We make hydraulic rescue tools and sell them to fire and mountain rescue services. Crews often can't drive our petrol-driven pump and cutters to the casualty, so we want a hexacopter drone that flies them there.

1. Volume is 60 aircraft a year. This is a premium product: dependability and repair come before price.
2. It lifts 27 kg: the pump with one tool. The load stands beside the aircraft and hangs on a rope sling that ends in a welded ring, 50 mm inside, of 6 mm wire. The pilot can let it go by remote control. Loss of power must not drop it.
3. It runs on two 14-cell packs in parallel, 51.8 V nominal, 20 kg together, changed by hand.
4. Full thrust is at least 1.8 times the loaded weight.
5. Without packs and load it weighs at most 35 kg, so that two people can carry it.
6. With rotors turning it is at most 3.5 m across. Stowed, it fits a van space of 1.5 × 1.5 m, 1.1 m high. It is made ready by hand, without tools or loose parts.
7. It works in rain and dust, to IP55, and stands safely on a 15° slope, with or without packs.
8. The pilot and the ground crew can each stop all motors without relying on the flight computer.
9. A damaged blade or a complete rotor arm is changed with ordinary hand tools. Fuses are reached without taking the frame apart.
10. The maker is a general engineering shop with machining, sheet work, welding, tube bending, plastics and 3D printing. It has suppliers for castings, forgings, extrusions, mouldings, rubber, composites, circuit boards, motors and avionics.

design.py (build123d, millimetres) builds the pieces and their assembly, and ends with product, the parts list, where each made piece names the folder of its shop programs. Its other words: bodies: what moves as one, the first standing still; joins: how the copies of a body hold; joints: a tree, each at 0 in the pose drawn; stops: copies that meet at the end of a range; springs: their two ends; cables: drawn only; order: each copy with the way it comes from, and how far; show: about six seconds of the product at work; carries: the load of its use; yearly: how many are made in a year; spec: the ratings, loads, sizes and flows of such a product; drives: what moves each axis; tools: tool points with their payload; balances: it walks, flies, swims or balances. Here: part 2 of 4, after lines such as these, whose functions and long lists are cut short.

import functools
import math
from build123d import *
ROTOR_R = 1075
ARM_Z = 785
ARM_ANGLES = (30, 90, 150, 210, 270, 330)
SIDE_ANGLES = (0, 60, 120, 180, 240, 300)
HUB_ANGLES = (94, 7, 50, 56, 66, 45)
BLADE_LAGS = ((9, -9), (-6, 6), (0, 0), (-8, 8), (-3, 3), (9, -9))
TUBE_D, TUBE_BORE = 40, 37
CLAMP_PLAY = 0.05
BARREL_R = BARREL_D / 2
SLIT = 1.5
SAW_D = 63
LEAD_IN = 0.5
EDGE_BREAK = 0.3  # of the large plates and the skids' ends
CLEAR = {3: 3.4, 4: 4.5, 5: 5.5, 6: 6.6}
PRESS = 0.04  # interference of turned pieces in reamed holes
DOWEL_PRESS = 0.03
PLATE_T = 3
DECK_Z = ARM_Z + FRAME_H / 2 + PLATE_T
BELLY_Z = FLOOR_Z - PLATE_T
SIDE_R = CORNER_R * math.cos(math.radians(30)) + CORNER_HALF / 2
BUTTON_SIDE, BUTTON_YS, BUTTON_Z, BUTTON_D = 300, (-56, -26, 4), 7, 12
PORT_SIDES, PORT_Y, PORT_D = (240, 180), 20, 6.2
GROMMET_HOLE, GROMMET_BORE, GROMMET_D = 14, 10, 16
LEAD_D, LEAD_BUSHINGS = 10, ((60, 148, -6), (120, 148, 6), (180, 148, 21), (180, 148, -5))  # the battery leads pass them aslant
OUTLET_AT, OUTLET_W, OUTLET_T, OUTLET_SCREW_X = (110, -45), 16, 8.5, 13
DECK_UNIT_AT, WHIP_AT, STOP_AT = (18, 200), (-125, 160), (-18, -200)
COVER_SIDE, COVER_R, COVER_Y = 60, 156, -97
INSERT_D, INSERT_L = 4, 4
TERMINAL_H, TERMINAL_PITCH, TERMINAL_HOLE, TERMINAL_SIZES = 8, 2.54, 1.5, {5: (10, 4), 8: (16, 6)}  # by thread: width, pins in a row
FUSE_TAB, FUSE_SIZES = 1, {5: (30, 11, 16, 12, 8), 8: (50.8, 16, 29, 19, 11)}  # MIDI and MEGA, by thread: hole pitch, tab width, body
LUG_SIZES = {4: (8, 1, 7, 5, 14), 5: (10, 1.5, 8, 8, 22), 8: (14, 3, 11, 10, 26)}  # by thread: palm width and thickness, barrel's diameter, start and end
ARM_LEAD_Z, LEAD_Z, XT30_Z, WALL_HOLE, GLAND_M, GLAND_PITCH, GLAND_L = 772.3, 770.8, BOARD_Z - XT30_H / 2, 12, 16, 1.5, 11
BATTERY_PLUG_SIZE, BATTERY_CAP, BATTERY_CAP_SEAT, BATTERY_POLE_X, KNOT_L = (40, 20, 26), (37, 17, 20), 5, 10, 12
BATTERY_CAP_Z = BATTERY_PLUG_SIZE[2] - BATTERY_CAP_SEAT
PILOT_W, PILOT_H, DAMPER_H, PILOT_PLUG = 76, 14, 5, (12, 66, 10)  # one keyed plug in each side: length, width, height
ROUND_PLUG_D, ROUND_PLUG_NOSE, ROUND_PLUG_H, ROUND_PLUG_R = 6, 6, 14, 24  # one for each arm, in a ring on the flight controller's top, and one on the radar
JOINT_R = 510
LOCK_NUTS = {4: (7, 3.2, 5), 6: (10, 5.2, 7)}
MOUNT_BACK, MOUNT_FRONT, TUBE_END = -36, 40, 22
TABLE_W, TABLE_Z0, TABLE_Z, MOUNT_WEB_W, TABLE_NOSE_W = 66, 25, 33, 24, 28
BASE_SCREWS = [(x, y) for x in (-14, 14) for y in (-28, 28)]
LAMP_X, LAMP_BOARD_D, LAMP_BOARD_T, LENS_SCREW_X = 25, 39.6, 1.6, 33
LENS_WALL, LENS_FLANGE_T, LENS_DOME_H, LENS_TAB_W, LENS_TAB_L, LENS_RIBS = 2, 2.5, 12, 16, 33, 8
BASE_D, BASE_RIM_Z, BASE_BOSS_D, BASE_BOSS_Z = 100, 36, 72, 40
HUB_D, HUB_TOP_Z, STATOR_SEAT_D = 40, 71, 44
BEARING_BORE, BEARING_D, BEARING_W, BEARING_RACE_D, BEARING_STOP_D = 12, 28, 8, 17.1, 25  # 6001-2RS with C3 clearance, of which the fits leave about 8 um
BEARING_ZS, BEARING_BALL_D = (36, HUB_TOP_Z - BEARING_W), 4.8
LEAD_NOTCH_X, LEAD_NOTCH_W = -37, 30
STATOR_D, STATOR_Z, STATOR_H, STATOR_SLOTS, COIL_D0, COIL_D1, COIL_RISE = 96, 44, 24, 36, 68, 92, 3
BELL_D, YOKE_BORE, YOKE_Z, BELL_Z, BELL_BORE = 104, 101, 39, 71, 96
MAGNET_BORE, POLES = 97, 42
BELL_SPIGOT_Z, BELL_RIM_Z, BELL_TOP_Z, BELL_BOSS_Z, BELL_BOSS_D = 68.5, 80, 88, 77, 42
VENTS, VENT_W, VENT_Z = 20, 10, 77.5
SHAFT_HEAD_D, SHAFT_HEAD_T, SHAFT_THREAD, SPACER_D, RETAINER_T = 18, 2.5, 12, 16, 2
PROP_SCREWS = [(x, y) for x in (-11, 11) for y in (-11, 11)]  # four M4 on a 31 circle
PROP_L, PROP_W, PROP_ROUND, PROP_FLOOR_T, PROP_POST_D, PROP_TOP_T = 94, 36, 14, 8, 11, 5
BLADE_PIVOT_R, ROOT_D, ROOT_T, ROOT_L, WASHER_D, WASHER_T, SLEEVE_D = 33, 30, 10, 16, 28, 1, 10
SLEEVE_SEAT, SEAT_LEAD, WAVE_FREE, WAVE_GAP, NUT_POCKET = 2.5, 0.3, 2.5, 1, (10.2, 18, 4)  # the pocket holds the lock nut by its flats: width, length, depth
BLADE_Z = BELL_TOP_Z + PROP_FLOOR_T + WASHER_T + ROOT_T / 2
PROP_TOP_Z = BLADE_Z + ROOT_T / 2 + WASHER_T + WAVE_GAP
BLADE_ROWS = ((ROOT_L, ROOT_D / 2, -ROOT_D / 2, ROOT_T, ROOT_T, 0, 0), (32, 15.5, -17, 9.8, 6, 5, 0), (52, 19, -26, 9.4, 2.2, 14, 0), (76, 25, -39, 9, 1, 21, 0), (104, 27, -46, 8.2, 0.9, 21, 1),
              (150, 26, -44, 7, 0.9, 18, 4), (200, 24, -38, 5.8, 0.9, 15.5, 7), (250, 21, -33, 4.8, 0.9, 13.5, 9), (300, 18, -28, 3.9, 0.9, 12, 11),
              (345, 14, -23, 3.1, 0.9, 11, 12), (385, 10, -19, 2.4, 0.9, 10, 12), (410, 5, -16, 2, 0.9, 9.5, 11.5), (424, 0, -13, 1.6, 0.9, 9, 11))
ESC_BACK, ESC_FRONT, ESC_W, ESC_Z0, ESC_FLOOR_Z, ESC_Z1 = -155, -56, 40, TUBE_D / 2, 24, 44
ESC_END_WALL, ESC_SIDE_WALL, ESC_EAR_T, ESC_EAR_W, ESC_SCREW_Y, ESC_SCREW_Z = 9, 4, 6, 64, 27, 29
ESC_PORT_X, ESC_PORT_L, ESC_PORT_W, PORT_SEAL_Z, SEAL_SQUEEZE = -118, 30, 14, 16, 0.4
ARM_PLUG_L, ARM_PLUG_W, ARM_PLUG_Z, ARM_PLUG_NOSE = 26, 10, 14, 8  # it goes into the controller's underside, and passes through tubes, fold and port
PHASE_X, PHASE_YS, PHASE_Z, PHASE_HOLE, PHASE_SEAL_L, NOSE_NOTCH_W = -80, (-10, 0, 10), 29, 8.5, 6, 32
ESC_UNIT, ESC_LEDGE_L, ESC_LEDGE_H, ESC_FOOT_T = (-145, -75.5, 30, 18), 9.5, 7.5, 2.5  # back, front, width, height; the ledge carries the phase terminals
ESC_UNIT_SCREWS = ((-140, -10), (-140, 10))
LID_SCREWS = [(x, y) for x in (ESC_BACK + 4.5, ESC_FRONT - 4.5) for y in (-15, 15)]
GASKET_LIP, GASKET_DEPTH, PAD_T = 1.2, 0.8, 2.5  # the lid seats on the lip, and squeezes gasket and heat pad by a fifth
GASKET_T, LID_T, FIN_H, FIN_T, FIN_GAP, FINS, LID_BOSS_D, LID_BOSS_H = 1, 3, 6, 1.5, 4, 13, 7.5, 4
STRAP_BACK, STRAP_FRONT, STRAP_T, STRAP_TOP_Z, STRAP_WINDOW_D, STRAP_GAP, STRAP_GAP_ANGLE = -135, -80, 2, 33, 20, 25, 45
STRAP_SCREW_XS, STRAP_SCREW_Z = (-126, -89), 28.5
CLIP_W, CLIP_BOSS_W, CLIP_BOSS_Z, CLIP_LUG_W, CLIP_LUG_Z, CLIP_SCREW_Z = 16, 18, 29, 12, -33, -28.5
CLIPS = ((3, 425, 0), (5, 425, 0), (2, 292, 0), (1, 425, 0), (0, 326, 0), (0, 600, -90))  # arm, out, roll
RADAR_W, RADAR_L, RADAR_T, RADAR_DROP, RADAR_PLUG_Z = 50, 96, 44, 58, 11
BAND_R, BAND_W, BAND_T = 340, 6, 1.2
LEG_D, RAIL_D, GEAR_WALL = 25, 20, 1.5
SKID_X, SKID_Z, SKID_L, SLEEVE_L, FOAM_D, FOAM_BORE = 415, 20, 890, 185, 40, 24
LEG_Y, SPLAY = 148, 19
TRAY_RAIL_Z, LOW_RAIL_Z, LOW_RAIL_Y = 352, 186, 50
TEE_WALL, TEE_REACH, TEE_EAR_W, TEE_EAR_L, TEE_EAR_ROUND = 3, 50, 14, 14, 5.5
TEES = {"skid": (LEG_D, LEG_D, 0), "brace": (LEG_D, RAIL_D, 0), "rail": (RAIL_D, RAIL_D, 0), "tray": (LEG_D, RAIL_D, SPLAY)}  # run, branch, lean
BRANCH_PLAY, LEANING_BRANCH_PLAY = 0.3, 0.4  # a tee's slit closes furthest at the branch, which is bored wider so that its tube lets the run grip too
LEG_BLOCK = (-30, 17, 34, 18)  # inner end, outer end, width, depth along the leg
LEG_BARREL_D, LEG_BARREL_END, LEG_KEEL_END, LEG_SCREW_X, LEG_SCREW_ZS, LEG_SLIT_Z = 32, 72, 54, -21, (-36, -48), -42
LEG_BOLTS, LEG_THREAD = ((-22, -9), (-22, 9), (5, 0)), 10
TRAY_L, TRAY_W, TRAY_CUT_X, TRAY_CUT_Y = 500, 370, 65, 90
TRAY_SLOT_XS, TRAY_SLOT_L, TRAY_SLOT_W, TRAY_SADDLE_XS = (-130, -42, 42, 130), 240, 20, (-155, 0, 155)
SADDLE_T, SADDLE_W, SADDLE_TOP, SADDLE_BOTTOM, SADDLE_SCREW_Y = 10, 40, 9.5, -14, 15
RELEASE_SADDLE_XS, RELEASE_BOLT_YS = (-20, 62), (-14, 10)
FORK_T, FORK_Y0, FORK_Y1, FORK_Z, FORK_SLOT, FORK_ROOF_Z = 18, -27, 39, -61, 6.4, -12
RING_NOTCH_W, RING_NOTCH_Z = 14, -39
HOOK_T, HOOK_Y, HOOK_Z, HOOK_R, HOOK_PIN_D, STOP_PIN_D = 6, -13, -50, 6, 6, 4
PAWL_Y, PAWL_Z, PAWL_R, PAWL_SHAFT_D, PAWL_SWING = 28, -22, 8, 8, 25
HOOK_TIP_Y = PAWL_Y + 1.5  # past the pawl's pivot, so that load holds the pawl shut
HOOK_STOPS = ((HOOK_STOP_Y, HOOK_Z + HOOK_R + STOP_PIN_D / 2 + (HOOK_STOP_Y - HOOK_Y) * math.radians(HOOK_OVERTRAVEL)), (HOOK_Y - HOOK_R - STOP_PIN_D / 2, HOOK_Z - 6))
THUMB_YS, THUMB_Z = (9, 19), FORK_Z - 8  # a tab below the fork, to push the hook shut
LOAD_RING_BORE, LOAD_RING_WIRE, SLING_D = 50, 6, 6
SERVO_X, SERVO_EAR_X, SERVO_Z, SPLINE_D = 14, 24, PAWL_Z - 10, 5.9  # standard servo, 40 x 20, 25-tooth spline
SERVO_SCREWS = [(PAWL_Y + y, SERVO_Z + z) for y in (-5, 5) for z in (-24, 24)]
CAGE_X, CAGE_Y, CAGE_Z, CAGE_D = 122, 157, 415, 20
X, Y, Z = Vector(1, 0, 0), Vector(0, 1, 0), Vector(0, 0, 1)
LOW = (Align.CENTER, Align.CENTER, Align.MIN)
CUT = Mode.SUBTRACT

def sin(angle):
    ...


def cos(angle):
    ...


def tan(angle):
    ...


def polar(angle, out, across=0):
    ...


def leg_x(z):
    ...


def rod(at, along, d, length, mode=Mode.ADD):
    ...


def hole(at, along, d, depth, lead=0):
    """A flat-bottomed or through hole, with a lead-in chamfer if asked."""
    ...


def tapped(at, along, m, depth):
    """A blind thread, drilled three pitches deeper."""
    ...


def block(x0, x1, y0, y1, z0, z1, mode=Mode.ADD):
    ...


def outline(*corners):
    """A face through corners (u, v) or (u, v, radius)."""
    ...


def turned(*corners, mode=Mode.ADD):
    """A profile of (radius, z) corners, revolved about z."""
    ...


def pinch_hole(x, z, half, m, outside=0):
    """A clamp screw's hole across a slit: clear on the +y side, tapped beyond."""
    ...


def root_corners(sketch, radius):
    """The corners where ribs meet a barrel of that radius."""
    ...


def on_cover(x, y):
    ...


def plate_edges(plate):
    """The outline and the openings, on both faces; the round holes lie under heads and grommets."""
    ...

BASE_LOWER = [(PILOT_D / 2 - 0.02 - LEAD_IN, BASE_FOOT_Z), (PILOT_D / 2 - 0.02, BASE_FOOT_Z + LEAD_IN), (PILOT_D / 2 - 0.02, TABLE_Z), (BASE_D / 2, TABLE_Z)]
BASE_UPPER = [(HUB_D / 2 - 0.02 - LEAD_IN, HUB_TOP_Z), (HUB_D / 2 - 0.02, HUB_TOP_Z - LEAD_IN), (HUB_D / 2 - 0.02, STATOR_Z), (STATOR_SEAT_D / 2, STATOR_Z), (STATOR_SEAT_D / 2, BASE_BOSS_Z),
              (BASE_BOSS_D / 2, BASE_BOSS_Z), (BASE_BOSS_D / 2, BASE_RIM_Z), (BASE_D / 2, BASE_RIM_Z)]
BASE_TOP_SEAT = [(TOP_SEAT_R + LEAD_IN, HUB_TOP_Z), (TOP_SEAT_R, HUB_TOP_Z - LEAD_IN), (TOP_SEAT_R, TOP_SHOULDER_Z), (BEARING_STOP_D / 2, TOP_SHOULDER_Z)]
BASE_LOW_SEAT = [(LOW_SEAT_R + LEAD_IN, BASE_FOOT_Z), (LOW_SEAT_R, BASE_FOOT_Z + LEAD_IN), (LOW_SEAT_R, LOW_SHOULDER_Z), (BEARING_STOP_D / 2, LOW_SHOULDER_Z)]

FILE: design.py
def make_motor_base():
    with BuildPart() as base:
        turned(*BASE_LOWER, *BASE_UPPER[::-1], *BASE_TOP_SEAT, *BASE_LOW_SEAT[::-1])
        extrude(outline((LEAD_NOTCH_X, -LEAD_NOTCH_W / 2, 3.5), (LEAD_NOTCH_X, LEAD_NOTCH_W / 2, 3.5), (-BASE_D, LEAD_NOTCH_W / 2), (-BASE_D, -LEAD_NOTCH_W / 2)), BASE_BOSS_Z, mode=CUT)
        for x, y in BASE_SCREWS:
            hole((x, y, TABLE_Z), Z, 4, BASE_BOSS_Z - TABLE_Z)
    return base.part


BELL_TOP = [(BELL_BOSS_D / 2, BELL_TOP_Z), (BELL_BOSS_D / 2 + 5, BELL_TOP_Z - 5), (BELL_D / 2 - 2, BELL_RIM_Z + 2), (BELL_D / 2, BELL_RIM_Z)]
BELL_SPIGOT = [(YOKE_BORE / 2 - 0.02 - LEAD_IN, BELL_SPIGOT_Z), (YOKE_BORE / 2 - 0.02, BELL_SPIGOT_Z + LEAD_IN), (YOKE_BORE / 2 - 0.02, BELL_Z), (BELL_D / 2, BELL_Z)]
BELL_ROOF_Z, BELL_NOSE_D = VENT_Z + 1, 16.5
SHAFT_D = BEARING_BORE + 0.005  # k5
BELL_SEAT_D = BEARING_BORE - DOWEL_PRESS


def make_bell():
    """With shaft and magnet ring it is balanced in two planes to ISO 21940 G 6.3, by putty under its roof and inside the ring's lower rim."""
    with BuildPart() as bell:
        turned((BELL_SEAT_D / 2, BELL_TOP_Z), *BELL_TOP, *BELL_SPIGOT[::-1], (BELL_BORE / 2, BELL_SPIGOT_Z), (BELL_BORE / 2, BELL_ROOF_Z), (BELL_BOSS_D / 2, BELL_ROOF_Z),
               (BELL_BOSS_D / 2, BELL_BOSS_Z), (BELL_NOSE_D / 2, BELL_BOSS_Z), (BELL_NOSE_D / 2, HUB_TOP_Z), (BELL_SEAT_D / 2, HUB_TOP_Z))
        with Locations((0, 0, BELL_SPIGOT_Z)), PolarLocations(BELL_BORE / 2, VENTS):
            Box(12, VENT_W, VENT_Z - BELL_SPIGOT_Z, align=LOW, mode=CUT)
        for x, y in PROP_SCREWS:
            hole((x, y, BELL_BOSS_Z), Z, 4, BELL_TOP_Z - BELL_BOSS_Z)
    return bell.part


SHAFT_HEAD_R, SHAFT_Z = SHAFT_HEAD_D / 2 - 0.03, BEARING_ZS[0] + 0.3


def make_motor_shaft():
    r, head, top = SHAFT_D / 2, SHAFT_HEAD_R, BELL_TOP_Z + SHAFT_HEAD_T
    with BuildPart() as shaft:
        turned((0, SHAFT_Z), (r - LEAD_IN, SHAFT_Z), (r, SHAFT_Z + LEAD_IN), (r, BELL_TOP_Z), (head, BELL_TOP_Z), (head, top - LEAD_IN), (head - LEAD_IN, top), (0, top))
        tapped((0, 0, SHAFT_Z), Z, 5, SHAFT_THREAD)
    return shaft.part


RINGS = {  # outside, bore, length
    "bearing spacer": (SPACER_D, BEARING_BORE + 0.1, BEARING_ZS[1] - BEARING_ZS[0] - BEARING_W),
    "shaft retainer": (SPACER_D, CLEAR[5], RETAINER_T),
    "blade sleeve": (SLEEVE_D - 0.1, 6.2, ROOT_T + 2 * WASHER_T + WAVE_GAP + 2 * SLEEVE_SEAT),
    "blade washer": (WASHER_D, SLEEVE_D + 0.2, WASHER_T),
}


def ring(outside, bore, length):
    with BuildPart() as part:
        Cylinder(outside / 2, length, align=LOW)
        hole((0, 0, 0), Z, bore, length)
    return part.part


def make_bearing_spacer():
    return ring(*RINGS["bearing spacer"])


def make_shaft_retainer():
    return ring(*RINGS["shaft retainer"])


def make_blade_sleeve():
    return ring(*RINGS["blade sleeve"])


def make_blade_washer():
    return ring(*RINGS["blade washer"])


def make_stator_core():
    with BuildPart() as core:
        with BuildSketch(Plane.XY.offset(STATOR_Z)):
            Circle(COIL_D0 / 2)
            with PolarLocations(COIL_D0 / 2 - 1, STATOR_SLOTS):
                Rectangle((STATOR_D - COIL_D0) / 2 + 1, 3, align=(Align.MIN, Align.CENTER))
            Circle(HUB_D / 2, mode=CUT)
        extrude(amount=STATOR_H)
    return core.part


def make_stator_winding():
    with BuildPart() as winding:
        low, high = STATOR_Z - COIL_RISE, STATOR_Z + STATOR_H + COIL_RISE
        turned((COIL_D0 / 2, low, 2), (COIL_D1 / 2, low, 2), (COIL_D1 / 2, high, 2), (COIL_D0 / 2, high, 2))
        with Locations((0, 0, STATOR_Z)), PolarLocations(COIL_D0 / 2 - 1, STATOR_SLOTS):
            Box(STATOR_D / 2, 3, STATOR_H, align=(Align.MIN, Align.CENTER, Align.MIN), mode=CUT)
    return winding.part


def make_magnet_ring():
    with BuildPart() as yoke:
        turned((YOKE_BORE / 2, YOKE_Z), (BELL_D / 2 - 0.8, YOKE_Z), (BELL_D / 2, YOKE_Z + 0.8), (BELL_D / 2, BELL_Z), (YOKE_BORE / 2, BELL_Z))
        with Locations((0, 0, STATOR_Z)), PolarLocations(MAGNET_BORE / 2, POLES):
            Box(2.4, 6, STATOR_H, align=(Align.MIN, Align.CENTER, Align.MIN))
        for angle in SIDE_ANGLES:
            hole((0, 0, (YOKE_Z + STATOR_Z) / 2), (*polar(angle, 1), 0), 2.5, BELL_D)
    return yoke.part


def make_propeller_hub():
    with BuildPart() as hub:
        with BuildSketch(Plane.XY.offset(BELL_TOP_Z)):
            RectangleRounded(PROP_L, PROP_W, PROP_ROUND)
        extrude(amount=PROP_FLOOR_T)
        for x, y in PROP_SCREWS:
            rod((x, y, BELL_TOP_Z), Z, PROP_POST_D, PROP_TOP_Z - BELL_TOP_Z)
            hole((x, y, BELL_TOP_Z), Z, CLEAR[4], PROP_TOP_Z - BELL_TOP_Z)
        hole((0, 0, BELL_TOP_Z), Z, SHAFT_HEAD_D, SHAFT_HEAD_T + 0.5, LEAD_IN)
        for side in (-1, 1):
            hole((side * BLADE_PIVOT_R, 0, BELL_TOP_Z), Z, CLEAR[6], PROP_FLOOR_T)
            hole((side * BLADE_PIVOT_R, 0, BELL_TOP_Z + PROP_FLOOR_T), -Z, SLEEVE_D, SLEEVE_SEAT, SEAT_LEAD)
        with BuildSketch(Plane.XY.offset(BELL_TOP_Z)), PolarLocations(BLADE_PIVOT_R, 2):
            SlotOverall(NUT_POCKET[1], NUT_POCKET[0])
        extrude(amount=NUT_POCKET[2], mode=CUT)
    return hub.part


def make_hub_plate():
    with BuildPart() as plate:
        with BuildSketch():
            RectangleRounded(PROP_L, PROP_W, PROP_ROUND)
            with Locations(*PROP_SCREWS):
                Circle(CLEAR[4] / 2, mode=CUT)
            with Locations((-BLADE_PIVOT_R, 0), (BLADE_PIVOT_R, 0)):
                Circle(CLEAR[6] / 2, mode=CUT)
        extrude(amount=PROP_TOP_T)
        for side in (-1, 1):
            hole((side * BLADE_PIVOT_R, 0, 0), Z, SLEEVE_D, SLEEVE_SEAT, SEAT_LEAD)
    return plate.part


def blade_line(row, share, face):
    """A point of a blade section, a share of the chord behind the leading edge: face 1 upper, -1 lower, 0 between."""
    x, lead, trail, thick, edge, pitch, rise = row
    y = lead + (trail - lead) * share
    swell = 2.6 * math.sqrt(share) * (1 - share)
    camber = min(pitch, 8) / 8 * 0.12 * (lead - trail) * share * (1 - share)
    return Vector(x, y, rise + y * tan(pitch) + camber + face * (edge + (thick - edge) * swell) / 2)


BLADE_SHARES = (0, 0.04, 0.12, 0.25, 0.42, 0.6, 0.8, 1)


def blade_section(row):
    upper, lower = ([blade_line(row, s, face) for s in BLADE_SHARES] for face in (1, -1))
    return Face(Wire([Edge.make_spline(upper, parameters=list(BLADE_SHARES)), Edge.make_line(upper[-1], lower[-1]),
                      Edge.make_spline(lower, parameters=list(BLADE_SHARES)), Edge.make_line(lower[0], upper[0])]))


@functools.cache
def make_anticlockwise_blade():
    with BuildPart() as blade:
        with BuildSketch():
            Circle(ROOT_D / 2)
            Rectangle(ROOT_L, ROOT_D, align=(Align.MIN, Align.CENTER))
        extrude(amount=ROOT_T / 2, both=True)
        loft([blade_section(row) for row in BLADE_ROWS])
        hole((0, 0, -ROOT_T), Z, SLEEVE_D, 2 * ROOT_T)
    return blade.part


def make_clockwise_blade():
    with BuildPart() as blade:
        add(mirror(make_anticlockwise_blade(), Plane.XZ, mode=Mode.PRIVATE))
    return blade.part


ESC_ROOM = (ESC_BACK + ESC_END_WALL, ESC_FRONT - ESC_END_WALL, ESC_W / 2 - ESC_SIDE_WALL)


def controller_outline(inset=0):
    back, front = ESC_BACK + inset, ESC_FRONT - inset
    return outline(*[(x, y * (ESC_W / 2 - inset), 4.5 - inset) for x, y in ((back, -1), (front, -1), (front, 1), (back, 1))])


def controller_room():
    return outline(*[(ESC_ROOM[k], y * ESC_ROOM[2], 5.5) for k, y in ((0, -1), (1, -1), (1, 1), (0, 1))])


def controller_port():
    with BuildSketch(mode=Mode.PRIVATE) as port, Locations((ESC_PORT_X, 0)):
        SlotOverall(ESC_PORT_L, ESC_PORT_W)
    return port.sketch


def make_controller_housing():
    ear = MOUNT_BACK - ESC_EAR_T
    with BuildPart() as housing:
        extrude(Plane.XY.offset(ESC_Z0) * controller_outline(), ESC_Z1 - ESC_Z0)
        nose = [(ESC_FRONT - 10, ESC_W / 2), (ear, ESC_W / 2, 3.2), (ear, ESC_EAR_W / 2), (MOUNT_BACK, ESC_EAR_W / 2)]
        extrude(Plane.XY.offset(ESC_Z0) * outline(*nose, *[(x, -y, *r) for x, y, *r in nose[::-1]]), TABLE_Z - ESC_Z0)
        extrude(Plane.XY.offset(ESC_FLOOR_Z) * controller_room(), ESC_Z1, mode=CUT)
        extrude(Plane.XY.offset(ESC_Z1 - GASKET_DEPTH) * controller_outline(GASKET_LIP), GASKET_DEPTH, mode=CUT)
        extrude(Plane.XY.offset(ESC_FLOOR_Z) * outline((ESC_FRONT, -NOSE_NOTCH_W / 2, 3.2), (0, -NOSE_NOTCH_W / 2), (0, NOSE_NOTCH_W / 2), (ESC_FRONT, NOSE_NOTCH_W / 2, 3.2)), ESC_Z1, mode=CUT)
        extrude(Plane.XY.offset(ESC_Z0) * controller_port(), ESC_FLOOR_Z - ESC_Z0, mode=CUT)
        for y in PHASE_YS:
            hole((MOUNT_BACK, y, PHASE_Z), -X, PHASE_HOLE, MOUNT_BACK - PHASE_X)
        for x, y in ESC_UNIT_SCREWS:
            hole((x, y, ESC_Z0), Z, 3, ESC_FLOOR_Z - ESC_Z0)
        for x, y in LID_SCREWS:
            tapped((x, y, ESC_Z1 - GASKET_DEPTH), -Z, 3, 8)
        for side in (-1, 1):
            hole((ear, side * ESC_SCREW_Y, ESC_SCREW_Z), X, CLEAR[3], ESC_EAR_T)
        for x in STRAP_SCREW_XS:
            hole((x, -ESC_W / 2, STRAP_SCREW_Z), Y, 3, ESC_W)
    return housing.part


FIN_XS = [(ESC_BACK + ESC_FRONT) / 2 + (k - (FINS - 1) / 2) * (FIN_T + FIN_GAP) for k in range(FINS)]


def make_controller_lid():
    with BuildPart() as lid:
        extrude(controller_outline(), LID_T)
        for x in FIN_XS:
            block(x - FIN_T / 2, x + FIN_T / 2, -ESC_W / 2, ESC_W / 2, LID_T, LID_T + FIN_H)
        for x, y in LID_SCREWS:
            rod((x, y, LID_T), Z, LID_BOSS_D, LID_BOSS_H)
            hole((x, y, 0), Z, CLEAR[3], LID_T + LID_BOSS_H)
    return lid.part


def make_controller_gasket():
    with BuildPart() as gasket:
        with BuildSketch():
            add(controller_outline(GASKET_LIP + 0.2))
            add(controller_room(), mode=CUT)
            with Locations(*LID_SCREWS):
                Circle(CLEAR[3] / 2, mode=CUT)
        extrude(amount=GASKET_T)
    return gasket.part


def make_controller_strap():
    r, middle, window = TUBE_D / 2, (STRAP_BACK + STRAP_FRONT) / 2, STRAP_WINDOW_D / 2
    with BuildPart() as strap:
        with BuildSketch(Plane.YZ.offset(STRAP_BACK)):
            for radius, mode in ((r + STRAP_T, Mode.ADD), (r, CUT)):
                with Locations((0, STRAP_TOP_Z)):
                    SlotCenterToCenter(2 * STRAP_TOP_Z, 2 * radius, rotation=90, mode=mode)
            with Locations((0, STRAP_TOP_Z)):
                Rectangle(4 * r, 4 * STRAP_TOP_Z, align=(Align.CENTER, Align.MIN), mode=CUT)
        extrude(amount=STRAP_FRONT - STRAP_BACK)
        for side in (-1, 1):  # the windows are round in the flat, so their lower halves fan out from the tube's axis
            rims = [Wire([Edge.make_ellipse(window, depth, Plane((middle, side * y, 0), X, -Y), start, start + 180)
                          for depth, start in ((window, 0), (y * math.tan(window / (r + STRAP_T / 2)), 180))]) for y in (r - 5, r + 4)]
            add(Solid.make_loft(rims, ruled=True), mode=CUT)
        extrude(Plane.YZ.offset(middle) * outline((0, 0), polar(-90 - STRAP_GAP_ANGLE, TUBE_D), polar(STRAP_GAP_ANGLE - 90, TUBE_D)), STRAP_GAP / 2, both=True, mode=CUT)
        for x in STRAP_SCREW_XS:
            hole((x, -TUBE_D, STRAP_SCREW_Z), Y, CLEAR[3], 2 * TUBE_D)
    return strap.part


LENS_SPIGOT_L = MOUNT_FRONT - LAMP_X - LAMP_BOARD_T - 0.5


def lens_body(holes=True):
    """The lens stands on its flange at z = 0, dome up."""
    r, taper = TUBE_D / 2 - 0.05, LENS_SPIGOT_L * tan(0.6)
    with BuildPart() as lens:
        with BuildSketch():
            Circle(BARREL_R)
            with Locations((0, -LENS_TAB_L / 2)):
                RectangleRounded(LENS_TAB_W, LENS_TAB_L, 6)
        extrude(amount=LENS_FLANGE_T)
        hole((0, 0, 0), Z, TUBE_D - 4, LENS_FLANGE_T)
        with BuildSketch(Plane.XZ):
            with BuildLine():
                top, inner = LENS_FLANGE_T + LENS_DOME_H, r - LENS_WALL - 2 * taper
                Polyline((inner, LENS_FLANGE_T - 1), (r - LENS_WALL, -LENS_SPIGOT_L), (r - taper, -LENS_SPIGOT_L), (r, 0), (r, LENS_FLANGE_T))
                RadiusArc((r, LENS_FLANGE_T), (0, top), -(r ** 2 + LENS_DOME_H ** 2) / (2 * LENS_DOME_H))
                Line((0, top), (0, top - LENS_WALL))
                rise = top - LENS_WALL - LENS_FLANGE_T + 1
                RadiusArc((inner, LENS_FLANGE_T - 1), (0, top - LENS_WALL), -(inner ** 2 + rise ** 2) / (2 * rise))
            make_face()
        revolve(axis=Axis.Z)
        with Locations((0, 0, LENS_FLANGE_T)), PolarLocations(r + 0.5, LENS_RIBS, 180 / LENS_RIBS):
            Cone(1.1, 0.7, 3, align=LOW)
        if holes:
            hole((-TUBE_D, 0, LENS_SCREW_X - MOUNT_FRONT), X, CLEAR[3], 2 * TUBE_D)
    return lens.part


def make_lamp_lens():
    return lens_body()


def make_lamp_board():
    with BuildPart() as board:
        Cylinder(LAMP_BOARD_D / 2, LAMP_BOARD_T, align=LOW)
    return board.part


# ================================================================ landing gear
class Tee:
    """Sizes of a slit tee: its run lies along z, its branch leans up from x."""

    def __init__(self, kind):
        self.run, self.branch, self.lean = TEES[kind]
        self.run_r, self.branch_r = self.run / 2 + TEE_WALL, self.branch / 2 + TEE_WALL
        self.branch_bore = self.branch + (LEANING_BRANCH_PLAY if self.lean else BRANCH_PLAY)
        self.half = self.branch_r + 9
        self.shoulder = (self.run_r + self.half * tan(self.lean)) / cos(self.lean)
        self.middle = self.shoulder * sin(self.lean)
        self.ear = self.half / cos(self.lean)
        self.stop = math.ceil((self.run / 2 + 1 + self.branch / 2 * sin(self.lean)) / cos(self.lean))
        self.plane = Plane((0, 0, 0), Y, (cos(self.lean), 0, sin(self.lean)))
        self.screws = [self.plane.from_local_coords((0, side * (self.branch_r + 4.5), self.shoulder + 8)) for side in (-1, 1)]


def tee(kind):
    t = Tee(kind)
    with BuildPart() as part:
        with BuildSketch(Plane.XY.offset(t.middle)):
            turn = 2 * math.degrees(math.atan2(t.branch_r, t.run_r))
            touch = polar(turn, t.run_r)
            Circle(t.run_r)
            add(outline(touch, (touch[0], -touch[1]), (t.run_r, -t.branch_r), (TEE_REACH, -t.branch_r), (TEE_REACH, t.branch_r), (t.run_r, t.branch_r)))
        extrude(amount=t.half, both=True)
        split(bisect_by=t.plane.offset(t.shoulder), keep=Keep.BOTTOM)
        with BuildSketch(t.plane.offset(t.shoulder)) as branch:
            Circle(t.branch_r)
            Rectangle(TEE_EAR_W, 2 * t.ear)
            fillet(root_corners(branch, t.branch_r), TEE_EAR_ROUND)
        extrude(amount=TEE_EAR_L)
        rod(t.plane.z_dir * TEE_REACH, -t.plane.z_dir, 2 * t.branch_r, TEE_REACH - t.shoulder - TEE_EAR_L)
        hole((0, 0, t.middle + t.half), -Z, t.run + CLAMP_PLAY, 2 * t.half, LEAD_IN)
        hole(t.plane.z_dir * TEE_REACH, -t.plane.z_dir, t.branch_bore, TEE_REACH - t.stop, LEAD_IN)
        block(0, 2 * TEE_REACH, -SLIT / 2, SLIT / 2, -TEE_REACH, TEE_REACH, CUT)
        for at in t.screws:
            pinch_hole(at.X, at.Z, TEE_EAR_W / 2, 4, 6)
    return part.part


def make_skid_tee():
    return tee("skid")


def make_brace_tee():
    return tee("brace")


def make_rail_tee():
    return tee("rail")


def make_tray_tee():
    return tee("tray")


LEG_SEAT = Plane((0, 0, 0), (cos(SPLAY), 0, -sin(SPLAY)), (sin(SPLAY), 0, cos(SPLAY)))  # the face against the bottom plate; the leg runs down z


def make_leg_socket():
    inner, outer, width, depth = LEG_BLOCK
    with BuildPart() as socket:
        extrude(Plane.XY.offset(-depth) * outline(*[(x, y * width / 2, 8) for x, y in ((inner, -1), (outer, -1), (outer, 1), (inner, 1))]), 2 * depth)
        split(bisect_by=LEG_SEAT, keep=Keep.BOTTOM)
        with BuildSketch(Plane.XY.offset(-LEG_KEEL_END)):
            Circle(LEG_BARREL_D / 2)
            touch = polar(115, LEG_BARREL_D / 2)
            add(outline(touch, (LEG_SCREW_X - 6, TEE_EAR_W / 2 - 1.5), (LEG_SCREW_X - 6, 1.5 - TEE_EAR_W / 2), (touch[0], -touch[1])))
        extrude(amount=LEG_KEEL_END - depth)
        rod((0, 0, -LEG_BARREL_END), Z, LEG_BARREL_D, LEG_BARREL_END - LEG_KEEL_END)
        hole((0, 0, -LEG_BARREL_END), Z, LEG_D + CLAMP_PLAY, LEG_BARREL_END - depth, LEAD_IN)
        with BuildSketch(Plane.XZ):
            with Locations((1.5 - LEG_D / 2 - SAW_D / 2, LEG_SLIT_Z - SAW_D / 2)):
                SlotCenterToCenter(SAW_D, SAW_D, rotation=90)
        extrude(amount=SLIT / 2, both=True, mode=CUT)
        for z in LEG_SCREW_ZS:
            pinch_hole(LEG_SCREW_X, z, TEE_EAR_W / 2 - 1, 4, 8)
        for x, y in LEG_BOLTS:
            tapped(LEG_SEAT.from_local_coords((x, y, 0)), -LEG_SEAT.z_dir, 5, LEG_THREAD)
    return socket.part


GEAR_TUBES = {  # outside, length
    "leg": (LEG_D, round((BELLY_Z - SKID_Z) / cos(SPLAY) - LEG_BLOCK[3] - Tee("skid").stop, 1)),
    "skid": (LEG_D, SKID_L),
    "tray rail": (RAIL_D, math.floor(2 * (leg_x(TRAY_RAIL_Z) - Tee("tray").stop))),
    "side brace": (RAIL_D, 2 * (LEG_Y - Tee("brace").stop)),
    "cargo rail": (RAIL_D, math.floor(2 * (leg_x(LOW_RAIL_Z) - Tee("rail").stop))),
}


def gear_tube(kind):
    d, length = GEAR_TUBES[kind]
    with BuildPart() as tube:
        Cylinder(d / 2, length)
        Cylinder(d / 2 - GEAR_WALL, length, mode=CUT)
    return tube.part


def make_leg():
    return gear_tube("leg")


def make_skid():
    with BuildPart() as skid:
        add(gear_tube("skid"))
        chamfer(skid.edges().filter_by(GeomType.CIRCLE), EDGE_BREAK)
    return skid.part


def make_tray_rail():
    return gear_tube("tray rail")


def make_side_brace():
    return gear_tube("side brace")


def make_cargo_rail():
    return gear_tube("cargo rail")


def make_skid_sleeve():
    return ring(FOAM_D, FOAM_BORE, SLEEVE_L)


def make_saddle():
    r, half = RAIL_D / 2 + 0.05, SADDLE_W / 2
    with BuildPart() as saddle:
        with BuildSketch(Plane.YZ):
            add(outline((-half, SADDLE_TOP), (-half, -2, 2), (-7, SADDLE_BOTTOM, 8), (7, SADDLE_BOTTOM, 8), (half, -2, 2), (half, SADDLE_TOP)))
            with Locations((0, r + 0.05)):
                SlotCenterToCenter(2 * r, 2 * r, rotation=90, mode=CUT)
        extrude(amount=SADDLE_T / 2, both=True)
        for side in (-1, 1):
            hole((0, side * SADDLE_SCREW_Y, SADDLE_TOP), -Z, 4, RAIL_D + 10)
    return saddle.part


TRAY_SADDLES = [(x, s * LEG_Y) for s in (-1, 1) for x in TRAY_SADDLE_XS]
RELEASE_SADDLES = [(x, s * LOW_RAIL_Y) for s in (-1, 1) for x in RELEASE_SADDLE_XS]


def saddle_screws(saddles):
    return [(x, y + s * SADDLE_SCREW_Y) for x, y in saddles for s in (-1, 1)]


def make_tray():
    x, y = TRAY_L / 2, TRAY_W / 2
    with BuildPart() as tray:
        with BuildSketch():
            add(outline(*[(sx * u, sy * v, 15) for sx, sy in ((1, 1), (-1, 1), (-1, -1), (1, -1)) for u, v in ((x, y - TRAY_CUT_Y), (x - TRAY_CUT_X, y))[::sx * sy]]))
            with Locations(*[(u, 0) for u in TRAY_SLOT_XS]):
                RectangleRounded(TRAY_SLOT_W, TRAY_SLOT_L, 4, mode=CUT)
            with Locations(*saddle_screws(TRAY_SADDLES)):
                Circle(CLEAR[4] / 2, mode=CUT)
        extrude(amount=PLATE_T)
        chamfer(plate_edges(tray), EDGE_BREAK)
    return tray.part


# ================================================================ cargo release
def make_release_plate():
    with BuildPart() as plate:
        with BuildSketch():
            with Locations((sum(RELEASE_SADDLE_XS) / 2, 0)):
                RectangleRounded(RELEASE_SADDLE_XS[1] - RELEASE_SADDLE_XS[0] + 18, 2 * (LOW_RAIL_Y + SADDLE_SCREW_Y + 9), 8)
            with Locations(*saddle_screws(RELEASE_SADDLES)):
                Circle(CLEAR[4] / 2, mode=CUT)
            with Locations(*[(0, y) for y in RELEASE_BOLT_YS]):
                Circle(CLEAR[5] / 2, mode=CUT)
        extrude(amount=PROP_TOP_T)
    return plate.part


def make_release_body():
    with BuildPart() as body:
        with BuildSketch(Plane.YZ):
            add(outline((FORK_Y0, 0), (FORK_Y0, FORK_Z, 3), (FORK_Y1, FORK_Z), (FORK_Y1, 0)))
            with Locations((0, FORK_Z)):
                SlotCenterToCenter(2 * (RING_NOTCH_Z - FORK_Z), RING_NOTCH_W, rotation=90, mode=CUT)
        extrude(amount=FORK_T / 2, both=True)
        for z0, z1 in ((SERVO_Z + 20.5, 0), (FORK_Z, SERVO_Z - 20.5)):
            block(0, SERVO_EAR_X, PAWL_Y - 10, FORK_Y1, z0, z1)
        block(-FORK_SLOT / 2, FORK_SLOT / 2, FORK_Y0, FORK_Y1, FORK_Z, FORK_ROOF_Z, CUT)
        for (y, z), d in (((HOOK_Y, HOOK_Z), HOOK_PIN_D - DOWEL_PRESS), ((PAWL_Y, PAWL_Z), PAWL_SHAFT_D), *[(p, STOP_PIN_D - DOWEL_PRESS) for p in HOOK_STOPS]):
            hole((-FORK_T / 2, y, z), X, d, FORK_T)
        for y, z in SERVO_SCREWS:
            tapped((SERVO_EAR_X, y, z), -X, 3, 9)
        for y in RELEASE_BOLT_YS:
            hole((0, y, 0), -Z, 5, -FORK_ROOF_Z)
    return body.part


def make_release_hook():
    with BuildPart() as hook:
        with BuildSketch(Plane.YZ):
            add(outline((HOOK_Y, HOOK_Z - HOOK_R), (THUMB_YS[0], HOOK_Z - HOOK_R, 3.2), (THUMB_YS[0], THUMB_Z, 3), (THUMB_YS[1], THUMB_Z, 3), (THUMB_YS[1], HOOK_Z - HOOK_R, 3.2),
                        (HOOK_TIP_Y, HOOK_Z - HOOK_R), (HOOK_TIP_Y, HOOK_Z - 1, 2), (HOOK_TIP_Y - 8, HOOK_Z + HOOK_R, 4), (HOOK_Y, HOOK_Z + HOOK_R)))
            with Locations((HOOK_Y, HOOK_Z)):
                Circle(HOOK_R)
                Circle((HOOK_PIN_D + 0.03) / 2, mode=CUT)
        extrude(amount=HOOK_T / 2, both=True)
    return hook.part


def make_release_pawl():
    ledge = HOOK_Z - HOOK_R
    with BuildPart() as pawl:
        with BuildSketch(Plane.YZ):
            add(outline((PAWL_Y - PAWL_R, PAWL_Z + PAWL_R, PAWL_R - 1), (PAWL_Y - PAWL_R, PAWL_Z - 6, 4), (PAWL_Y + 4, PAWL_Z - 20, 6), (PAWL_Y + 4, ledge, 2.2), (PAWL_Y - 5, ledge), (PAWL_Y - 5, ledge - 2),
                        (PAWL_Y + 1, ledge - 7, 2), (PAWL_Y + 11, ledge - 7, 5), (PAWL_Y + 11, PAWL_Z + PAWL_R, PAWL_R + 1)))
            with Locations((PAWL_Y, PAWL_Z)):
                Circle(PAWL_SHAFT_D / 2, mode=CUT)
        extrude(amount=HOOK_T / 2, both=True)
        hole((0, PAWL_Y, PAWL_Z), Y, 3, 12)
    return pawl.part


PAWL_HEAD_D, PAWL_FLAT, SPLINE_L, SPLINE_ROOT_D, SPLINE_TEETH = 10, 3.5, 4, 5.4, 25
PAWL_SHAFT_R, PAWL_HEAD_ZS = PAWL_SHAFT_D / 2 - 0.02, (FORK_T / 2 + 0.2, SERVO_X - 0.3)


def spline_corners(play=0):
    return [polar(180 * k / SPLINE_TEETH, ((SPLINE_D, SPLINE_ROOT_D)[k % 2] + play) / 2) for k in range(2 * SPLINE_TEETH)]


def make_pawl_shaft():
    r, (head, end) = PAWL_SHAFT_R, PAWL_HEAD_ZS
    with BuildPart() as shaft:
        turned((0, -FORK_T / 2), (r - LEAD_IN, -FORK_T / 2), (r, LEAD_IN - FORK_T / 2), (r, head), (PAWL_HEAD_D / 2, head), (PAWL_HEAD_D / 2, end), (0, end))
        extrude(Plane.XY.offset(SERVO_X - SPLINE_L) * outline(*spline_corners()), SPLINE_L, mode=CUT)
        hole((0, 0, SERVO_X), -Z, CLEAR[3], SERVO_X + FORK_T)
        block(PAWL_FLAT, PAWL_SHAFT_D, -PAWL_SHAFT_D, PAWL_SHAFT_D, -HOOK_T / 3, HOOK_T / 3, CUT)
    return shaft.part


def make_load_ring():
    with BuildPart() as load_ring:
        Torus((LOAD_RING_BORE + LOAD_RING_WIRE) / 2, LOAD_RING_WIRE / 2)
    return load_ring.part


# ================================================================ bought parts
@functools.cache
def cap_screw(m, length):
    head = {3: 5.5, 4: 7, 5: 8.5}[m]
    with BuildPart() as screw:
        turned((0, -length), (0.38 * m, -length), (m / 2, 0.12 * m - length), (m / 2, 0), (head / 2, 0), (head / 2, 0.9 * m), (0.45 * head, m), (0, m))
        with BuildSketch(Plane.XY.offset(m)):
            RegularPolygon({3: 2.5, 4: 3, 5: 4}[m] / 2, 6, major_radius=False)
        extrude(amount=-0.55 * m, mode=CUT)
    return screw.part


@functools.cache
def button_screw(m, length):
    head, high = {3: 5.7, 4: 7.6, 5: 9.5, 6: 10.5, 8: 14}[m], 0.55 * m
    with BuildPart() as screw:
        turned((0, -length), (0.38 * m, -length), (m / 2, 0.12 * m - length), (m / 2, 0), (head / 2, 0), (head / 2, 0.15 * high), (0.4 * head, 0.62 * high, 0.4 * m), (0.23 * head, high), (0, high))
        with BuildSketch(Plane.XY.offset(high)):
            RegularPolygon({3: 2, 4: 2.5, 5: 3, 6: 4, 8: 5}[m] / 2, 6, major_radius=False)
        extrude(amount=-0.33 * m, mode=CUT)
    return screw.part


def hexagon(flats, high, bore=0, stud=0):
    """A nut or a spacer: tapped through, or with a stud below and a blind thread above."""
    with BuildPart() as part:
        with BuildSketch():
            RegularPolygon(flats / 2, 6, major_radius=False)
        extrude(amount=high)
        if bore:
            hole((0, 0, high), -Z, bore, min(high - 1, stud + 1) if stud else high)
        if stud:
            rod((0, 0, 0), -Z, bore, stud)
    return part.part


def dowel(d, length):
    with BuildPart() as pin:
        Cylinder(d / 2, length, align=LOW)
        chamfer(pin.edges().filter_by(GeomType.CIRCLE), d / 10)
    return pin.part

def lock_nut(m):
    flats, high, whole = LOCK_NUTS[m]
    with BuildPart() as nut:
        with BuildSketch():
            RegularPolygon(flats / 2, 6, major_radius=False)
        extrude(amount=high)
        turned((0, high), (0.47 * flats, high), (0.4 * flats, whole), (0, whole))
        hole((0, 0, 0), Z, m, whole)
    return nut.part


def make_bearing_inner_ring():
    with BuildPart() as race:
        add(ring(BEARING_RACE_D, BEARING_BORE, BEARING_W))
        with Locations((0, 0, BEARING_W / 2)):
            Torus((BEARING_BORE + BEARING_D) / 4, BEARING_BALL_D / 2)  # the row of balls
    return race.part


def make_bearing_outer_ring():
    with BuildPart() as race:
        add(ring(BEARING_D, BEARING_RACE_D + 0.1, BEARING_W))
        with Locations((0, 0, BEARING_W / 2)):
            Torus((BEARING_BORE + BEARING_D) / 4, BEARING_BALL_D / 2 + 0.05, mode=CUT)
    return race.part


def make_insert():
    with BuildPart() as insert:
        turned((1.5, 0), (INSERT_D / 2, 0), (INSERT_D / 2, -INSERT_L), (1.5, -INSERT_L))
    return insert.part


def make_lens_seal():
    with BuildPart() as seal:
        Torus(20.75, 0.75)
    return seal.part


def make_set_screw():
    with BuildPart() as screw:
        turned((0, -6), (1.15, -6), (1.5, -5.65), (1.5, 0), (0, 0))
    return screw.part


def make_grommet(bore=GROMMET_BORE, seat=GROMMET_HOLE, lip=GROMMET_D, sheet=PLATE_T):
    with BuildPart() as grommet:
        turned((bore / 2, -1.5), (lip / 2, -1.5, 1), (lip / 2, 0), (seat / 2, 0), (seat / 2, sheet), (lip / 2, sheet), (lip / 2, sheet + 1.5, 1), (bore / 2, sheet + 1.5))
    return grommet.part


def lead_seal(d, length, lead):
    """A rubber plug, oversize for a hole of d, that seals round its lead."""
    return ring(d + 2 * SEAL_SQUEEZE, lead, length)


def case(length, width, high, corner=2, stud=0, lid=0):
    """A bought unit's case on z = 0, with an M6 stud below it and a lid line if it has them."""
    with BuildPart() as unit:
        with BuildSketch():
            RectangleRounded(length, width, corner)
        extrude(amount=high)
        if lid:
            with BuildSketch(Plane.XY.offset(high - lid)):
                Rectangle(length + 2, width + 2)
                RectangleRounded(length - 2, width - 2, corner - 1, mode=CUT)
            extrude(amount=-1.5, mode=CUT)
            rod((0, 0, high), Z, 12, 5)
        if stud:
            rod((0, 0, 0), -Z, 6, stud)
    return unit.part


def plug_nose(play=0):
    """The arm plug's keyed section: round at one end, square at the other."""
    x, y = (ARM_PLUG_L + play) / 2 - 2, (ARM_PLUG_W + play) / 2 - 1.5
    return outline((-x, -y, 3), (x, -y, 0.5), (x, y, 0.5), (-x, y, 3))


def make_arm_plug():
    with BuildPart() as plug:
        with BuildSketch():
            SlotOverall(ARM_PLUG_L, ARM_PLUG_W)
        extrude(amount=ARM_PLUG_Z - ESC_FLOOR_Z)
        extrude(plug_nose(), ARM_PLUG_NOSE)
    return plug.part


def make_cable_sleeve():
    with BuildPart() as sleeve:
        with BuildSketch():
            SlotOverall(ESC_PORT_L + 2 * SEAL_SQUEEZE, ESC_PORT_W + 2 * SEAL_SQUEEZE)
            SlotOverall(ARM_PLUG_L, ARM_PLUG_W, mode=CUT)
        extrude(amount=ESC_FLOOR_Z - PORT_SEAL_Z)
    return sleeve.part


def make_speed_controller():
    back, front, width, high = ESC_UNIT
    with BuildPart() as unit:
        with Locations(((back + front) / 2, 0)):
            add(case(front - back, width, high, 4.5))
        block(front - ESC_LEDGE_L, front, -width, width, ESC_LEDGE_H, high, CUT)
        for y in PHASE_YS:
            hole((PHASE_X, y, ESC_LEDGE_H), -Z, 4, ESC_LEDGE_H - 1)
        for x, y in ESC_UNIT_SCREWS:
            block(back, x + 4, 0.6 * y, 2 * y, ESC_FOOT_T, high, CUT)
            hole((x, y, 0), Z, CLEAR[3], ESC_FOOT_T)
        extrude(Pos(ESC_PORT_X, 0) * plug_nose(-PRESS), ARM_PLUG_NOSE + 0.5, mode=CUT)
    return unit.part


def make_satellite_receiver():
    with BuildPart() as unit:
        turned((0, -8), (3, -8), (3, 0), (30, 0, 2), (30, 13, 3), (23, 14), (22, 26, 2), (18, 28), (17, 42, 5), (0, 42))
    return unit.part


def make_blade_antenna():
    with BuildPart() as antenna:
        add(case(22, 16, 18, 4, 8))
        add(case(18, 12, 49, 4))
        fillet(antenna.edges().group_by(Axis.Z)[-1], 2)
    return antenna.part


def make_whip_antenna():
    with BuildPart() as antenna:
        turned((0, -8), (3, -8), (3, 0), (8, 0), (8, 8), (3.5, 12), (2.5, 33, 2), (0, 33))
    return antenna.part


def make_leg_antenna():
    with BuildPart() as antenna:
        add(ring(LEG_D + 3, LEG_D, 10))
        block(-LEG_D, -6, -9, 9, 0, 10, CUT)
        rod((LEG_D / 2 + 4.5, 0, 10), -Z, 8, 100)
    return antenna.part


def make_radar():
    """It hangs by the stud in its side; y points to the ground, and the lens antenna in that end looks down."""
    with BuildPart() as radar:
        with Locations((0, RADAR_DROP - RADAR_L / 2, 0)):
            add(case(RADAR_W, RADAR_L, RADAR_T, 3))
        with Locations(Plane((0, RADAR_DROP, RADAR_T / 2), z_dir=Y)):
            Cone(RADAR_T / 2 - 2, 8, 6, align=LOW)
        rod((0, 0, 0), -Z, 6, 8)
        hole((0, RADAR_DROP - RADAR_L, RADAR_PLUG_Z), Y, ROUND_PLUG_D - PRESS, ROUND_PLUG_NOSE + 0.5)
    return radar.part


def make_button():
    with BuildPart() as button:
        turned((0, -18), (BUTTON_D / 2, -18), (BUTTON_D / 2, 0), (7, 0), (6.5, 1.5), (4.5, 1.5), (4.5, 2.5, 0.8), (0, 2.5))
    return button.part


def make_status_lamp():
    with BuildPart() as lamp:
        turned((0, -12), (3, -12), (3, 0), (4, 0), (3.5, 2, 1.5), (0, 2))
    return lamp.part


def make_payload_socket():
    with BuildPart() as socket:
        add(case(2 * OUTLET_SCREW_X + 8, OUTLET_T + 4, 3, 4))
        with Locations((0, 0, -6)):
            add(case(OUTLET_W, OUTLET_T, 30))
        for side in (-1, 1):
            hole((side * OUTLET_SCREW_X, 0, 0), Z, 3.2, 3)
    return socket.part


def board_socket(back, mouth, width, high):
    with BuildPart() as socket:
        block(back, mouth, -width / 2, width / 2, 0, high)
        block(mouth - 8, mouth, 1 - width / 2, width / 2 - 1, 1, high - 1, CUT)
    return socket.part


def board_plug(mouth, end, width, high):
    with BuildPart() as plug:
        block(mouth, end, -width / 2, width / 2, 0, high)
        block(mouth - 7.5, mouth, 0.98 - width / 2, width / 2 - 0.98, 0.98, high - 0.98)
    return plug.part


def terminal(m):
    with BuildPart() as bush:
        Box(TERMINAL_SIZES[m][0], TERMINAL_SIZES[m][0], TERMINAL_H, align=LOW)
        hole((0, 0, TERMINAL_H), -Z, m, TERMINAL_H - 0.4)
    return bush.part


def ring_lug(m):
    width, thick, barrel, start, end = LUG_SIZES[m]
    with BuildPart() as lug:
        with BuildSketch():
            Circle(width / 2)
            Rectangle(start + 2, barrel, align=(Align.MIN, Align.CENTER))
            Circle(m / 2 + 0.15, mode=CUT)
        extrude(amount=thick)
        rod((start, 0, barrel / 2), X, barrel - 0.2, end - start)
    return lug.part


def bolted_fuse(m):
    pitch, tab, *body = FUSE_SIZES[m]
    with BuildPart() as fuse:
        with BuildSketch(), Locations((-pitch / 2, 0)):
            SlotCenterToCenter(pitch, tab)
        extrude(amount=FUSE_TAB)
        with Locations((-pitch / 2, 0, FUSE_TAB / 2)):
            Box(*body)
        for x in (-pitch, 0):
            hole((x, 0, 0), Z, m + 0.5, FUSE_TAB)
    return fuse.part


def make_lead_gland():
    with BuildPart() as gland:
        add(hexagon(19, 3))
        turned((0, -8), (GLAND_M / 2, -8), (GLAND_M / 2, 4), (9, 4), (9, GLAND_L, 2), (0, GLAND_L))
        hole((0, 0, -8), Z, LEAD_D, GLAND_L + 8)
    return gland.part


def make_flight_controller():
    length, width, high = PILOT_PLUG
    with BuildPart() as pilot:
        add(case(PILOT_W, PILOT_W, PILOT_H))
        with Locations((0, 0, PILOT_H / 2)), PolarLocations(PILOT_W / 2, 4):
            Box(13, width - 8 - PRESS, high - 2 - PRESS, mode=CUT)
            with Locations((0, width / 4, 1)):
                Box(13, 3.2, high - 2, mode=CUT)
        for a in ARM_ANGLES:
            hole((*polar(a, ROUND_PLUG_R), PILOT_H), -Z, ROUND_PLUG_D - PRESS, ROUND_PLUG_NOSE + 0.5)
    return pilot.part


def make_signal_plug():
    length, width, high = PILOT_PLUG
    with BuildPart() as plug:
        Box(length, width, high, align=(Align.MIN, Align.CENTER, Align.CENTER))
        Box(12, width - 8, high - 2)
        with Locations((0, width / 4, 0.8)):
            Box(12, 3, high - 2)
    return plug.part


def make_round_plug():
    with BuildPart() as plug:
        turned((0, -ROUND_PLUG_NOSE), (ROUND_PLUG_D / 2, -ROUND_PLUG_NOSE), (ROUND_PLUG_D / 2, 0), (4.5, 0), (4.5, ROUND_PLUG_H, 1), (0, ROUND_PLUG_H))
    return plug.part


def make_battery_plug():
    with BuildPart() as plug:
        add(case(*BATTERY_PLUG_SIZE, 3))
        for side, d in ((-1, 13), (1, 15)):
            hole((side * BATTERY_POLE_X, 0, 0), Z, d, 18)
        with Locations((0, 0, BATTERY_CAP_Z)):
            add(case(BATTERY_CAP[0] - PRESS, BATTERY_CAP[1] - PRESS, BATTERY_CAP_SEAT, 4), mode=CUT)
    return plug.part


def make_lead_sleeve():
    with BuildPart() as sleeve:
        with BuildSketch():
            SlotCenterToCenter(LEAD_D, LEAD_D + 2)
            SlotCenterToCenter(LEAD_D, LEAD_D, mode=CUT)
        extrude(amount=-KNOT_L)
    return sleeve.part


def make_lead_band():
    with BuildPart() as band:
        with BuildSketch(Plane.YZ):
            for wall, mode in ((BAND_T, Mode.ADD), (0, CUT)):
                Circle(TUBE_D / 2 + wall, mode=mode)
                SlotCenterPoint((-TUBE_D / 2, 0), (-TUBE_D / 2 - 1, 0), 2 + 2 * wall, mode=mode)
        extrude(amount=BAND_W / 2, both=True)
    return band.part


def make_servo():
    with BuildPart() as servo:
        block(SERVO_X, SERVO_X + 38, PAWL_Y - 10, PAWL_Y + 10, SERVO_Z - 20, SERVO_Z + 20)
        block(SERVO_EAR_X, SERVO_EAR_X + 2.5, PAWL_Y - 9, PAWL_Y + 9, SERVO_Z - 27.5, SERVO_Z + 27.5)
        hole((SERVO_X, PAWL_Y, PAWL_Z), X, SPLINE_D, 8)
        for y, z in SERVO_SCREWS:
            hole((SERVO_EAR_X, y, z), X, 3.4, 2.5)
    return servo.part


def make_servo_output():
    with BuildPart() as output:
        extrude(outline(*spline_corners(-0.1)), SPLINE_L)
        rod((0, 0, SPLINE_L), Z, SPLINE_D - 0.06, 8)
        hole((0, 0, 0), Z, 3, 8)
    return output.part


# ================================================================ cargo: a petrol-driven hydraulic pump, drawn from outside
def bent_tube(points, radius, d):
    with BuildPart(mode=Mode.PRIVATE) as tube:
        with BuildLine() as path:
            FilletPolyline(*points, radius=radius)
        with BuildSketch(Plane(points[0], z_dir=Vector(points[1]) - Vector(points[0]))):
            Circle(d / 2)
        sweep(path=path.wire())
    return tube.part


PUMP_SHOE_H, PUMP_FRAME_Z, PUMP_PAD_T = 58, 62, 4


def make_pump_cage():
    with BuildPart() as cage:
        for x in (-CAGE_X, CAGE_X):
            add(bent_tube([(x, -CAGE_Y, PUMP_SHOE_H), (x, -CAGE_Y, CAGE_Z), (x, CAGE_Y - 70, CAGE_Z), (x, CAGE_Y, CAGE_Z - 85), (x, CAGE_Y, PUMP_SHOE_H)], 42, CAGE_D))
            rod((x, -CAGE_Y, 306), Y, CAGE_D - 2, 2 * CAGE_Y)
        rod((-CAGE_X, 0, CAGE_Z), X, CAGE_D - 1, 2 * CAGE_X)
    return cage.part


def make_pump_foot():
    with BuildPart() as foot:
        turned((0, PUMP_PAD_T), (14, PUMP_PAD_T, 1), (14, PUMP_SHOE_H, 2), (0, PUMP_SHOE_H))
        rod((0, 0, 28), (1, 0, 0.4), 25, 26)
    return foot.part


def make_pump_pad():
    with BuildPart() as pad:
        turned((0, 0), (13, 0, 2), (13, PUMP_PAD_T), (0, PUMP_PAD_T))
    return pad.part


def make_pump_cradle():
    start = Vector(1, 0, 0.4).normalized() * 26
    with BuildPart() as cradle:
        for way in (-1, 1):
            ends = [[(side * (CAGE_X - run * cos(45)), way * (CAGE_Y - run * sin(45)), 28 + 0.4 * run) for run in (start.X, (PUMP_FRAME_Z - 28) / 0.4)] for side in (-1, 1)]
            add(bent_tube(ends[0] + ends[1][::-1], 30, CAGE_D))
        block(-48, 48, -100, 100, PUMP_FRAME_Z + 4, PUMP_FRAME_Z + 20)
    return cradle.part


def make_pump_engine():
    with BuildPart() as engine:
        block(-84, 60, -110, 55, PUMP_FRAME_Z + 20, 255)
        fillet(engine.edges().filter_by(Axis.Y), 14)
        for z in range(108, 240, 16):
            block(-92, -80, -104, -50, z, z + 5)
        for y in (-104, -78, -52):
            block(-91, -80, y - 2, y + 2, 104, 240)
        for x in (-66, 42):
            rod((x, -110, 104), -Y, 22, 14)
            with Locations(Plane((x, -124, 104), z_dir=-Y)):
                add(hexagon(12, 5))
        for y, z in ((-91, 118), (-65, 166), (-91, 214)):
            rod((-84, y, z), -X, 10, 11)
        block(-76, 52, -104, 49, PUMP_FRAME_Z + 28, 247, CUT)
    return engine.part


def make_pump_cowl():
    with BuildPart() as cowl:
        block(-80, 80, 55, 130, 100, 345)
        fillet(cowl.edges().filter_by(Axis.Y), 40)
        block(-70, 78, -110, 56, 255, 272)
        block(60, 78, -110, -60, 215, 256)
        rod((0, 130, 210), Y, 130, 14)
        block(-66, 66, 58, 127, 114, 331, CUT)
    return cowl.part


def make_pump_tank():
    with BuildPart() as tank:
        extrude(Plane.YZ * outline((-150, 272), (-60, 272), (-60, 368), (-150, 368, 26)), 99, both=True)
        fillet([e for e in tank.edges() if abs(abs(e.center().X) - 99) < 0.01 and e.center().Y < -61 and e.center().Z > 273], 8)
        with BuildPart(mode=Mode.PRIVATE) as shroud:
            extrude(Plane.XZ.offset(-10) * outline((-106, 272), (106, 272), (106, 384, 38), (-106, 384, 38)), 115)
            fillet([e for e in shroud.edges() if e.center().Z > 273 and (e.center().Y < -104 or e.center().Y > 9)], 10)
            extrude(Plane.XZ.offset(-20) * outline((-72, 390), (-42, 366, 20), (36, 366, 20), (56, 390)), 140, mode=CUT)
        add(shroud.part)
        block(-92, 92, -142, 4, 276, 356, CUT)
    return tank.part


def make_pump_filler_cap():
    with BuildPart() as cap:
        Cylinder(18, 20, align=LOW)
        fillet(cap.edges().group_by(Axis.Z)[-1], 3)
        with PolarLocations(20, 10):
            Cylinder(3.5, 20, align=LOW, mode=CUT)
    return cap.part


def make_pump_air_box():
    with BuildPart() as box:
        extrude(Plane.YZ.offset(-84) * outline((-45, 180, 12), (60, 160, 20), (95, 185, 12), (95, 262, 12), (40, 272), (-45, 272, 10)), -36)
        chamfer(box.edges().group_by(Axis.X)[0], 6)
        for y in (-20, 50):
            block(-120, -118, y - 3, y + 3, 222, 254, CUT)
        with BuildSketch(Plane.YZ.offset(-120)), Locations((62, 196)):
            SlotOverall(40, 24, rotation=90)
        extrude(amount=8, mode=CUT)
        block(-104, -98, -45, -41, 194, 260, CUT)
    return box.part


def make_pump_valve_block():
    with BuildPart() as valve:
        extrude(Plane.XZ.offset(110) * outline((-86, 246), (-86, 153), (-52, 153), (-46, 118, 10), (-32, 94), (0, 94), (16, 118, 10), (22, 153), (56, 153), (56, 246)), 50)
        chamfer(valve.edges().group_by(Axis.Y)[0], 2)
        rod((-8, -160, 122), -Y, 18, 4)
        block(-80, 50, -152, -116, 160, 240, CUT)
    return valve.part


def make_pump_coupler():
    with BuildPart() as coupler:
        turned((0, 0), (19, 0), *[(r, z + dz) for z in (12, 26, 40) for r, dz in ((19, 0), (17, 2), (19, 4))], (19, 54), (0, 54))
    return coupler.part


def make_pump_knob():
    with BuildPart() as knob:
        turned((0, 0), (26, 0), (26, 22), (21, 38), (0, 38))
        block(-6, 6, -88, 0, 8, 18)
    return knob.part


def make_pump_cap():
    with BuildPart() as cap:
        turned((0, 0), (20, 0), (20, 20, 4), (0, 20))
    return cap.part


def make_pump_cap_pin():
    with BuildPart() as pin:
        turned((0, 0), (3.5, 0), (3.5, 6, 1.5), (0, 6))
    return pin.part


# ================================================================ places
def facing(at, way, x=None):
    """A place whose z axis points along way."""
    return Location(Plane(at, x_dir=x, z_dir=way) if x else Plane(at, z_dir=way))


ARMS = [Pos(0, 0, ARM_Z) * Rot(0, 0, a) for a in ARM_ANGLES]
FOLDS = [arm * Pos(JOINT_R, 0, 0) for arm in ARMS]
PODS = [arm * Pos(ROTOR_R, 0, 0) for arm in ARMS]
HUBS = [pod * Rot(0, 0, hub - a) for pod, hub, a in zip(PODS, HUB_ANGLES, ARM_ANGLES)]
PIVOTS = [hub * Rot(0, 0, 180 * k) * Pos(BLADE_PIVOT_R, 0, 0) for hub in HUBS for k in (0, 1)]
BLADES = [pivot * Pos(0, 0, BLADE_Z) * Rot(0, 0, BLADE_LAGS[k // 2][k % 2]) for k, pivot in enumerate(PIVOTS)]
WALLS = {a: Pos(0, 0, ARM_Z) * Rot(0, 0, a) * Pos(SIDE_R, 0, 0) for a in SIDE_ANGLES}
PLAIN_SIDES = [a for a in SIDE_ANGLES if a != BUTTON_SIDE and a not in PORT_SIDES]
CLIP_PLACES = [ARMS[k] * Pos(r, 0, 0) * Rot(roll, 0, 0) for k, r, roll in CLIPS]
CLIP_SEATS = [place * Pos(0, 0, CLIP_BOSS_Z) for place in CLIP_PLACES]
COVER = Pos(*on_cover(0, 0), DECK_Z) * Rot(0, 0, COVER_SIDE - 90)
CONVERTERS = [Pos(*DECK_UNIT_AT, DECK_Z) * Rot(0, 0, -15), CLIP_SEATS[4] * Rot(0, 0, -45)]
STOP_RECEIVER = Pos(*STOP_AT, DECK_Z) * Rot(0, 0, 165)
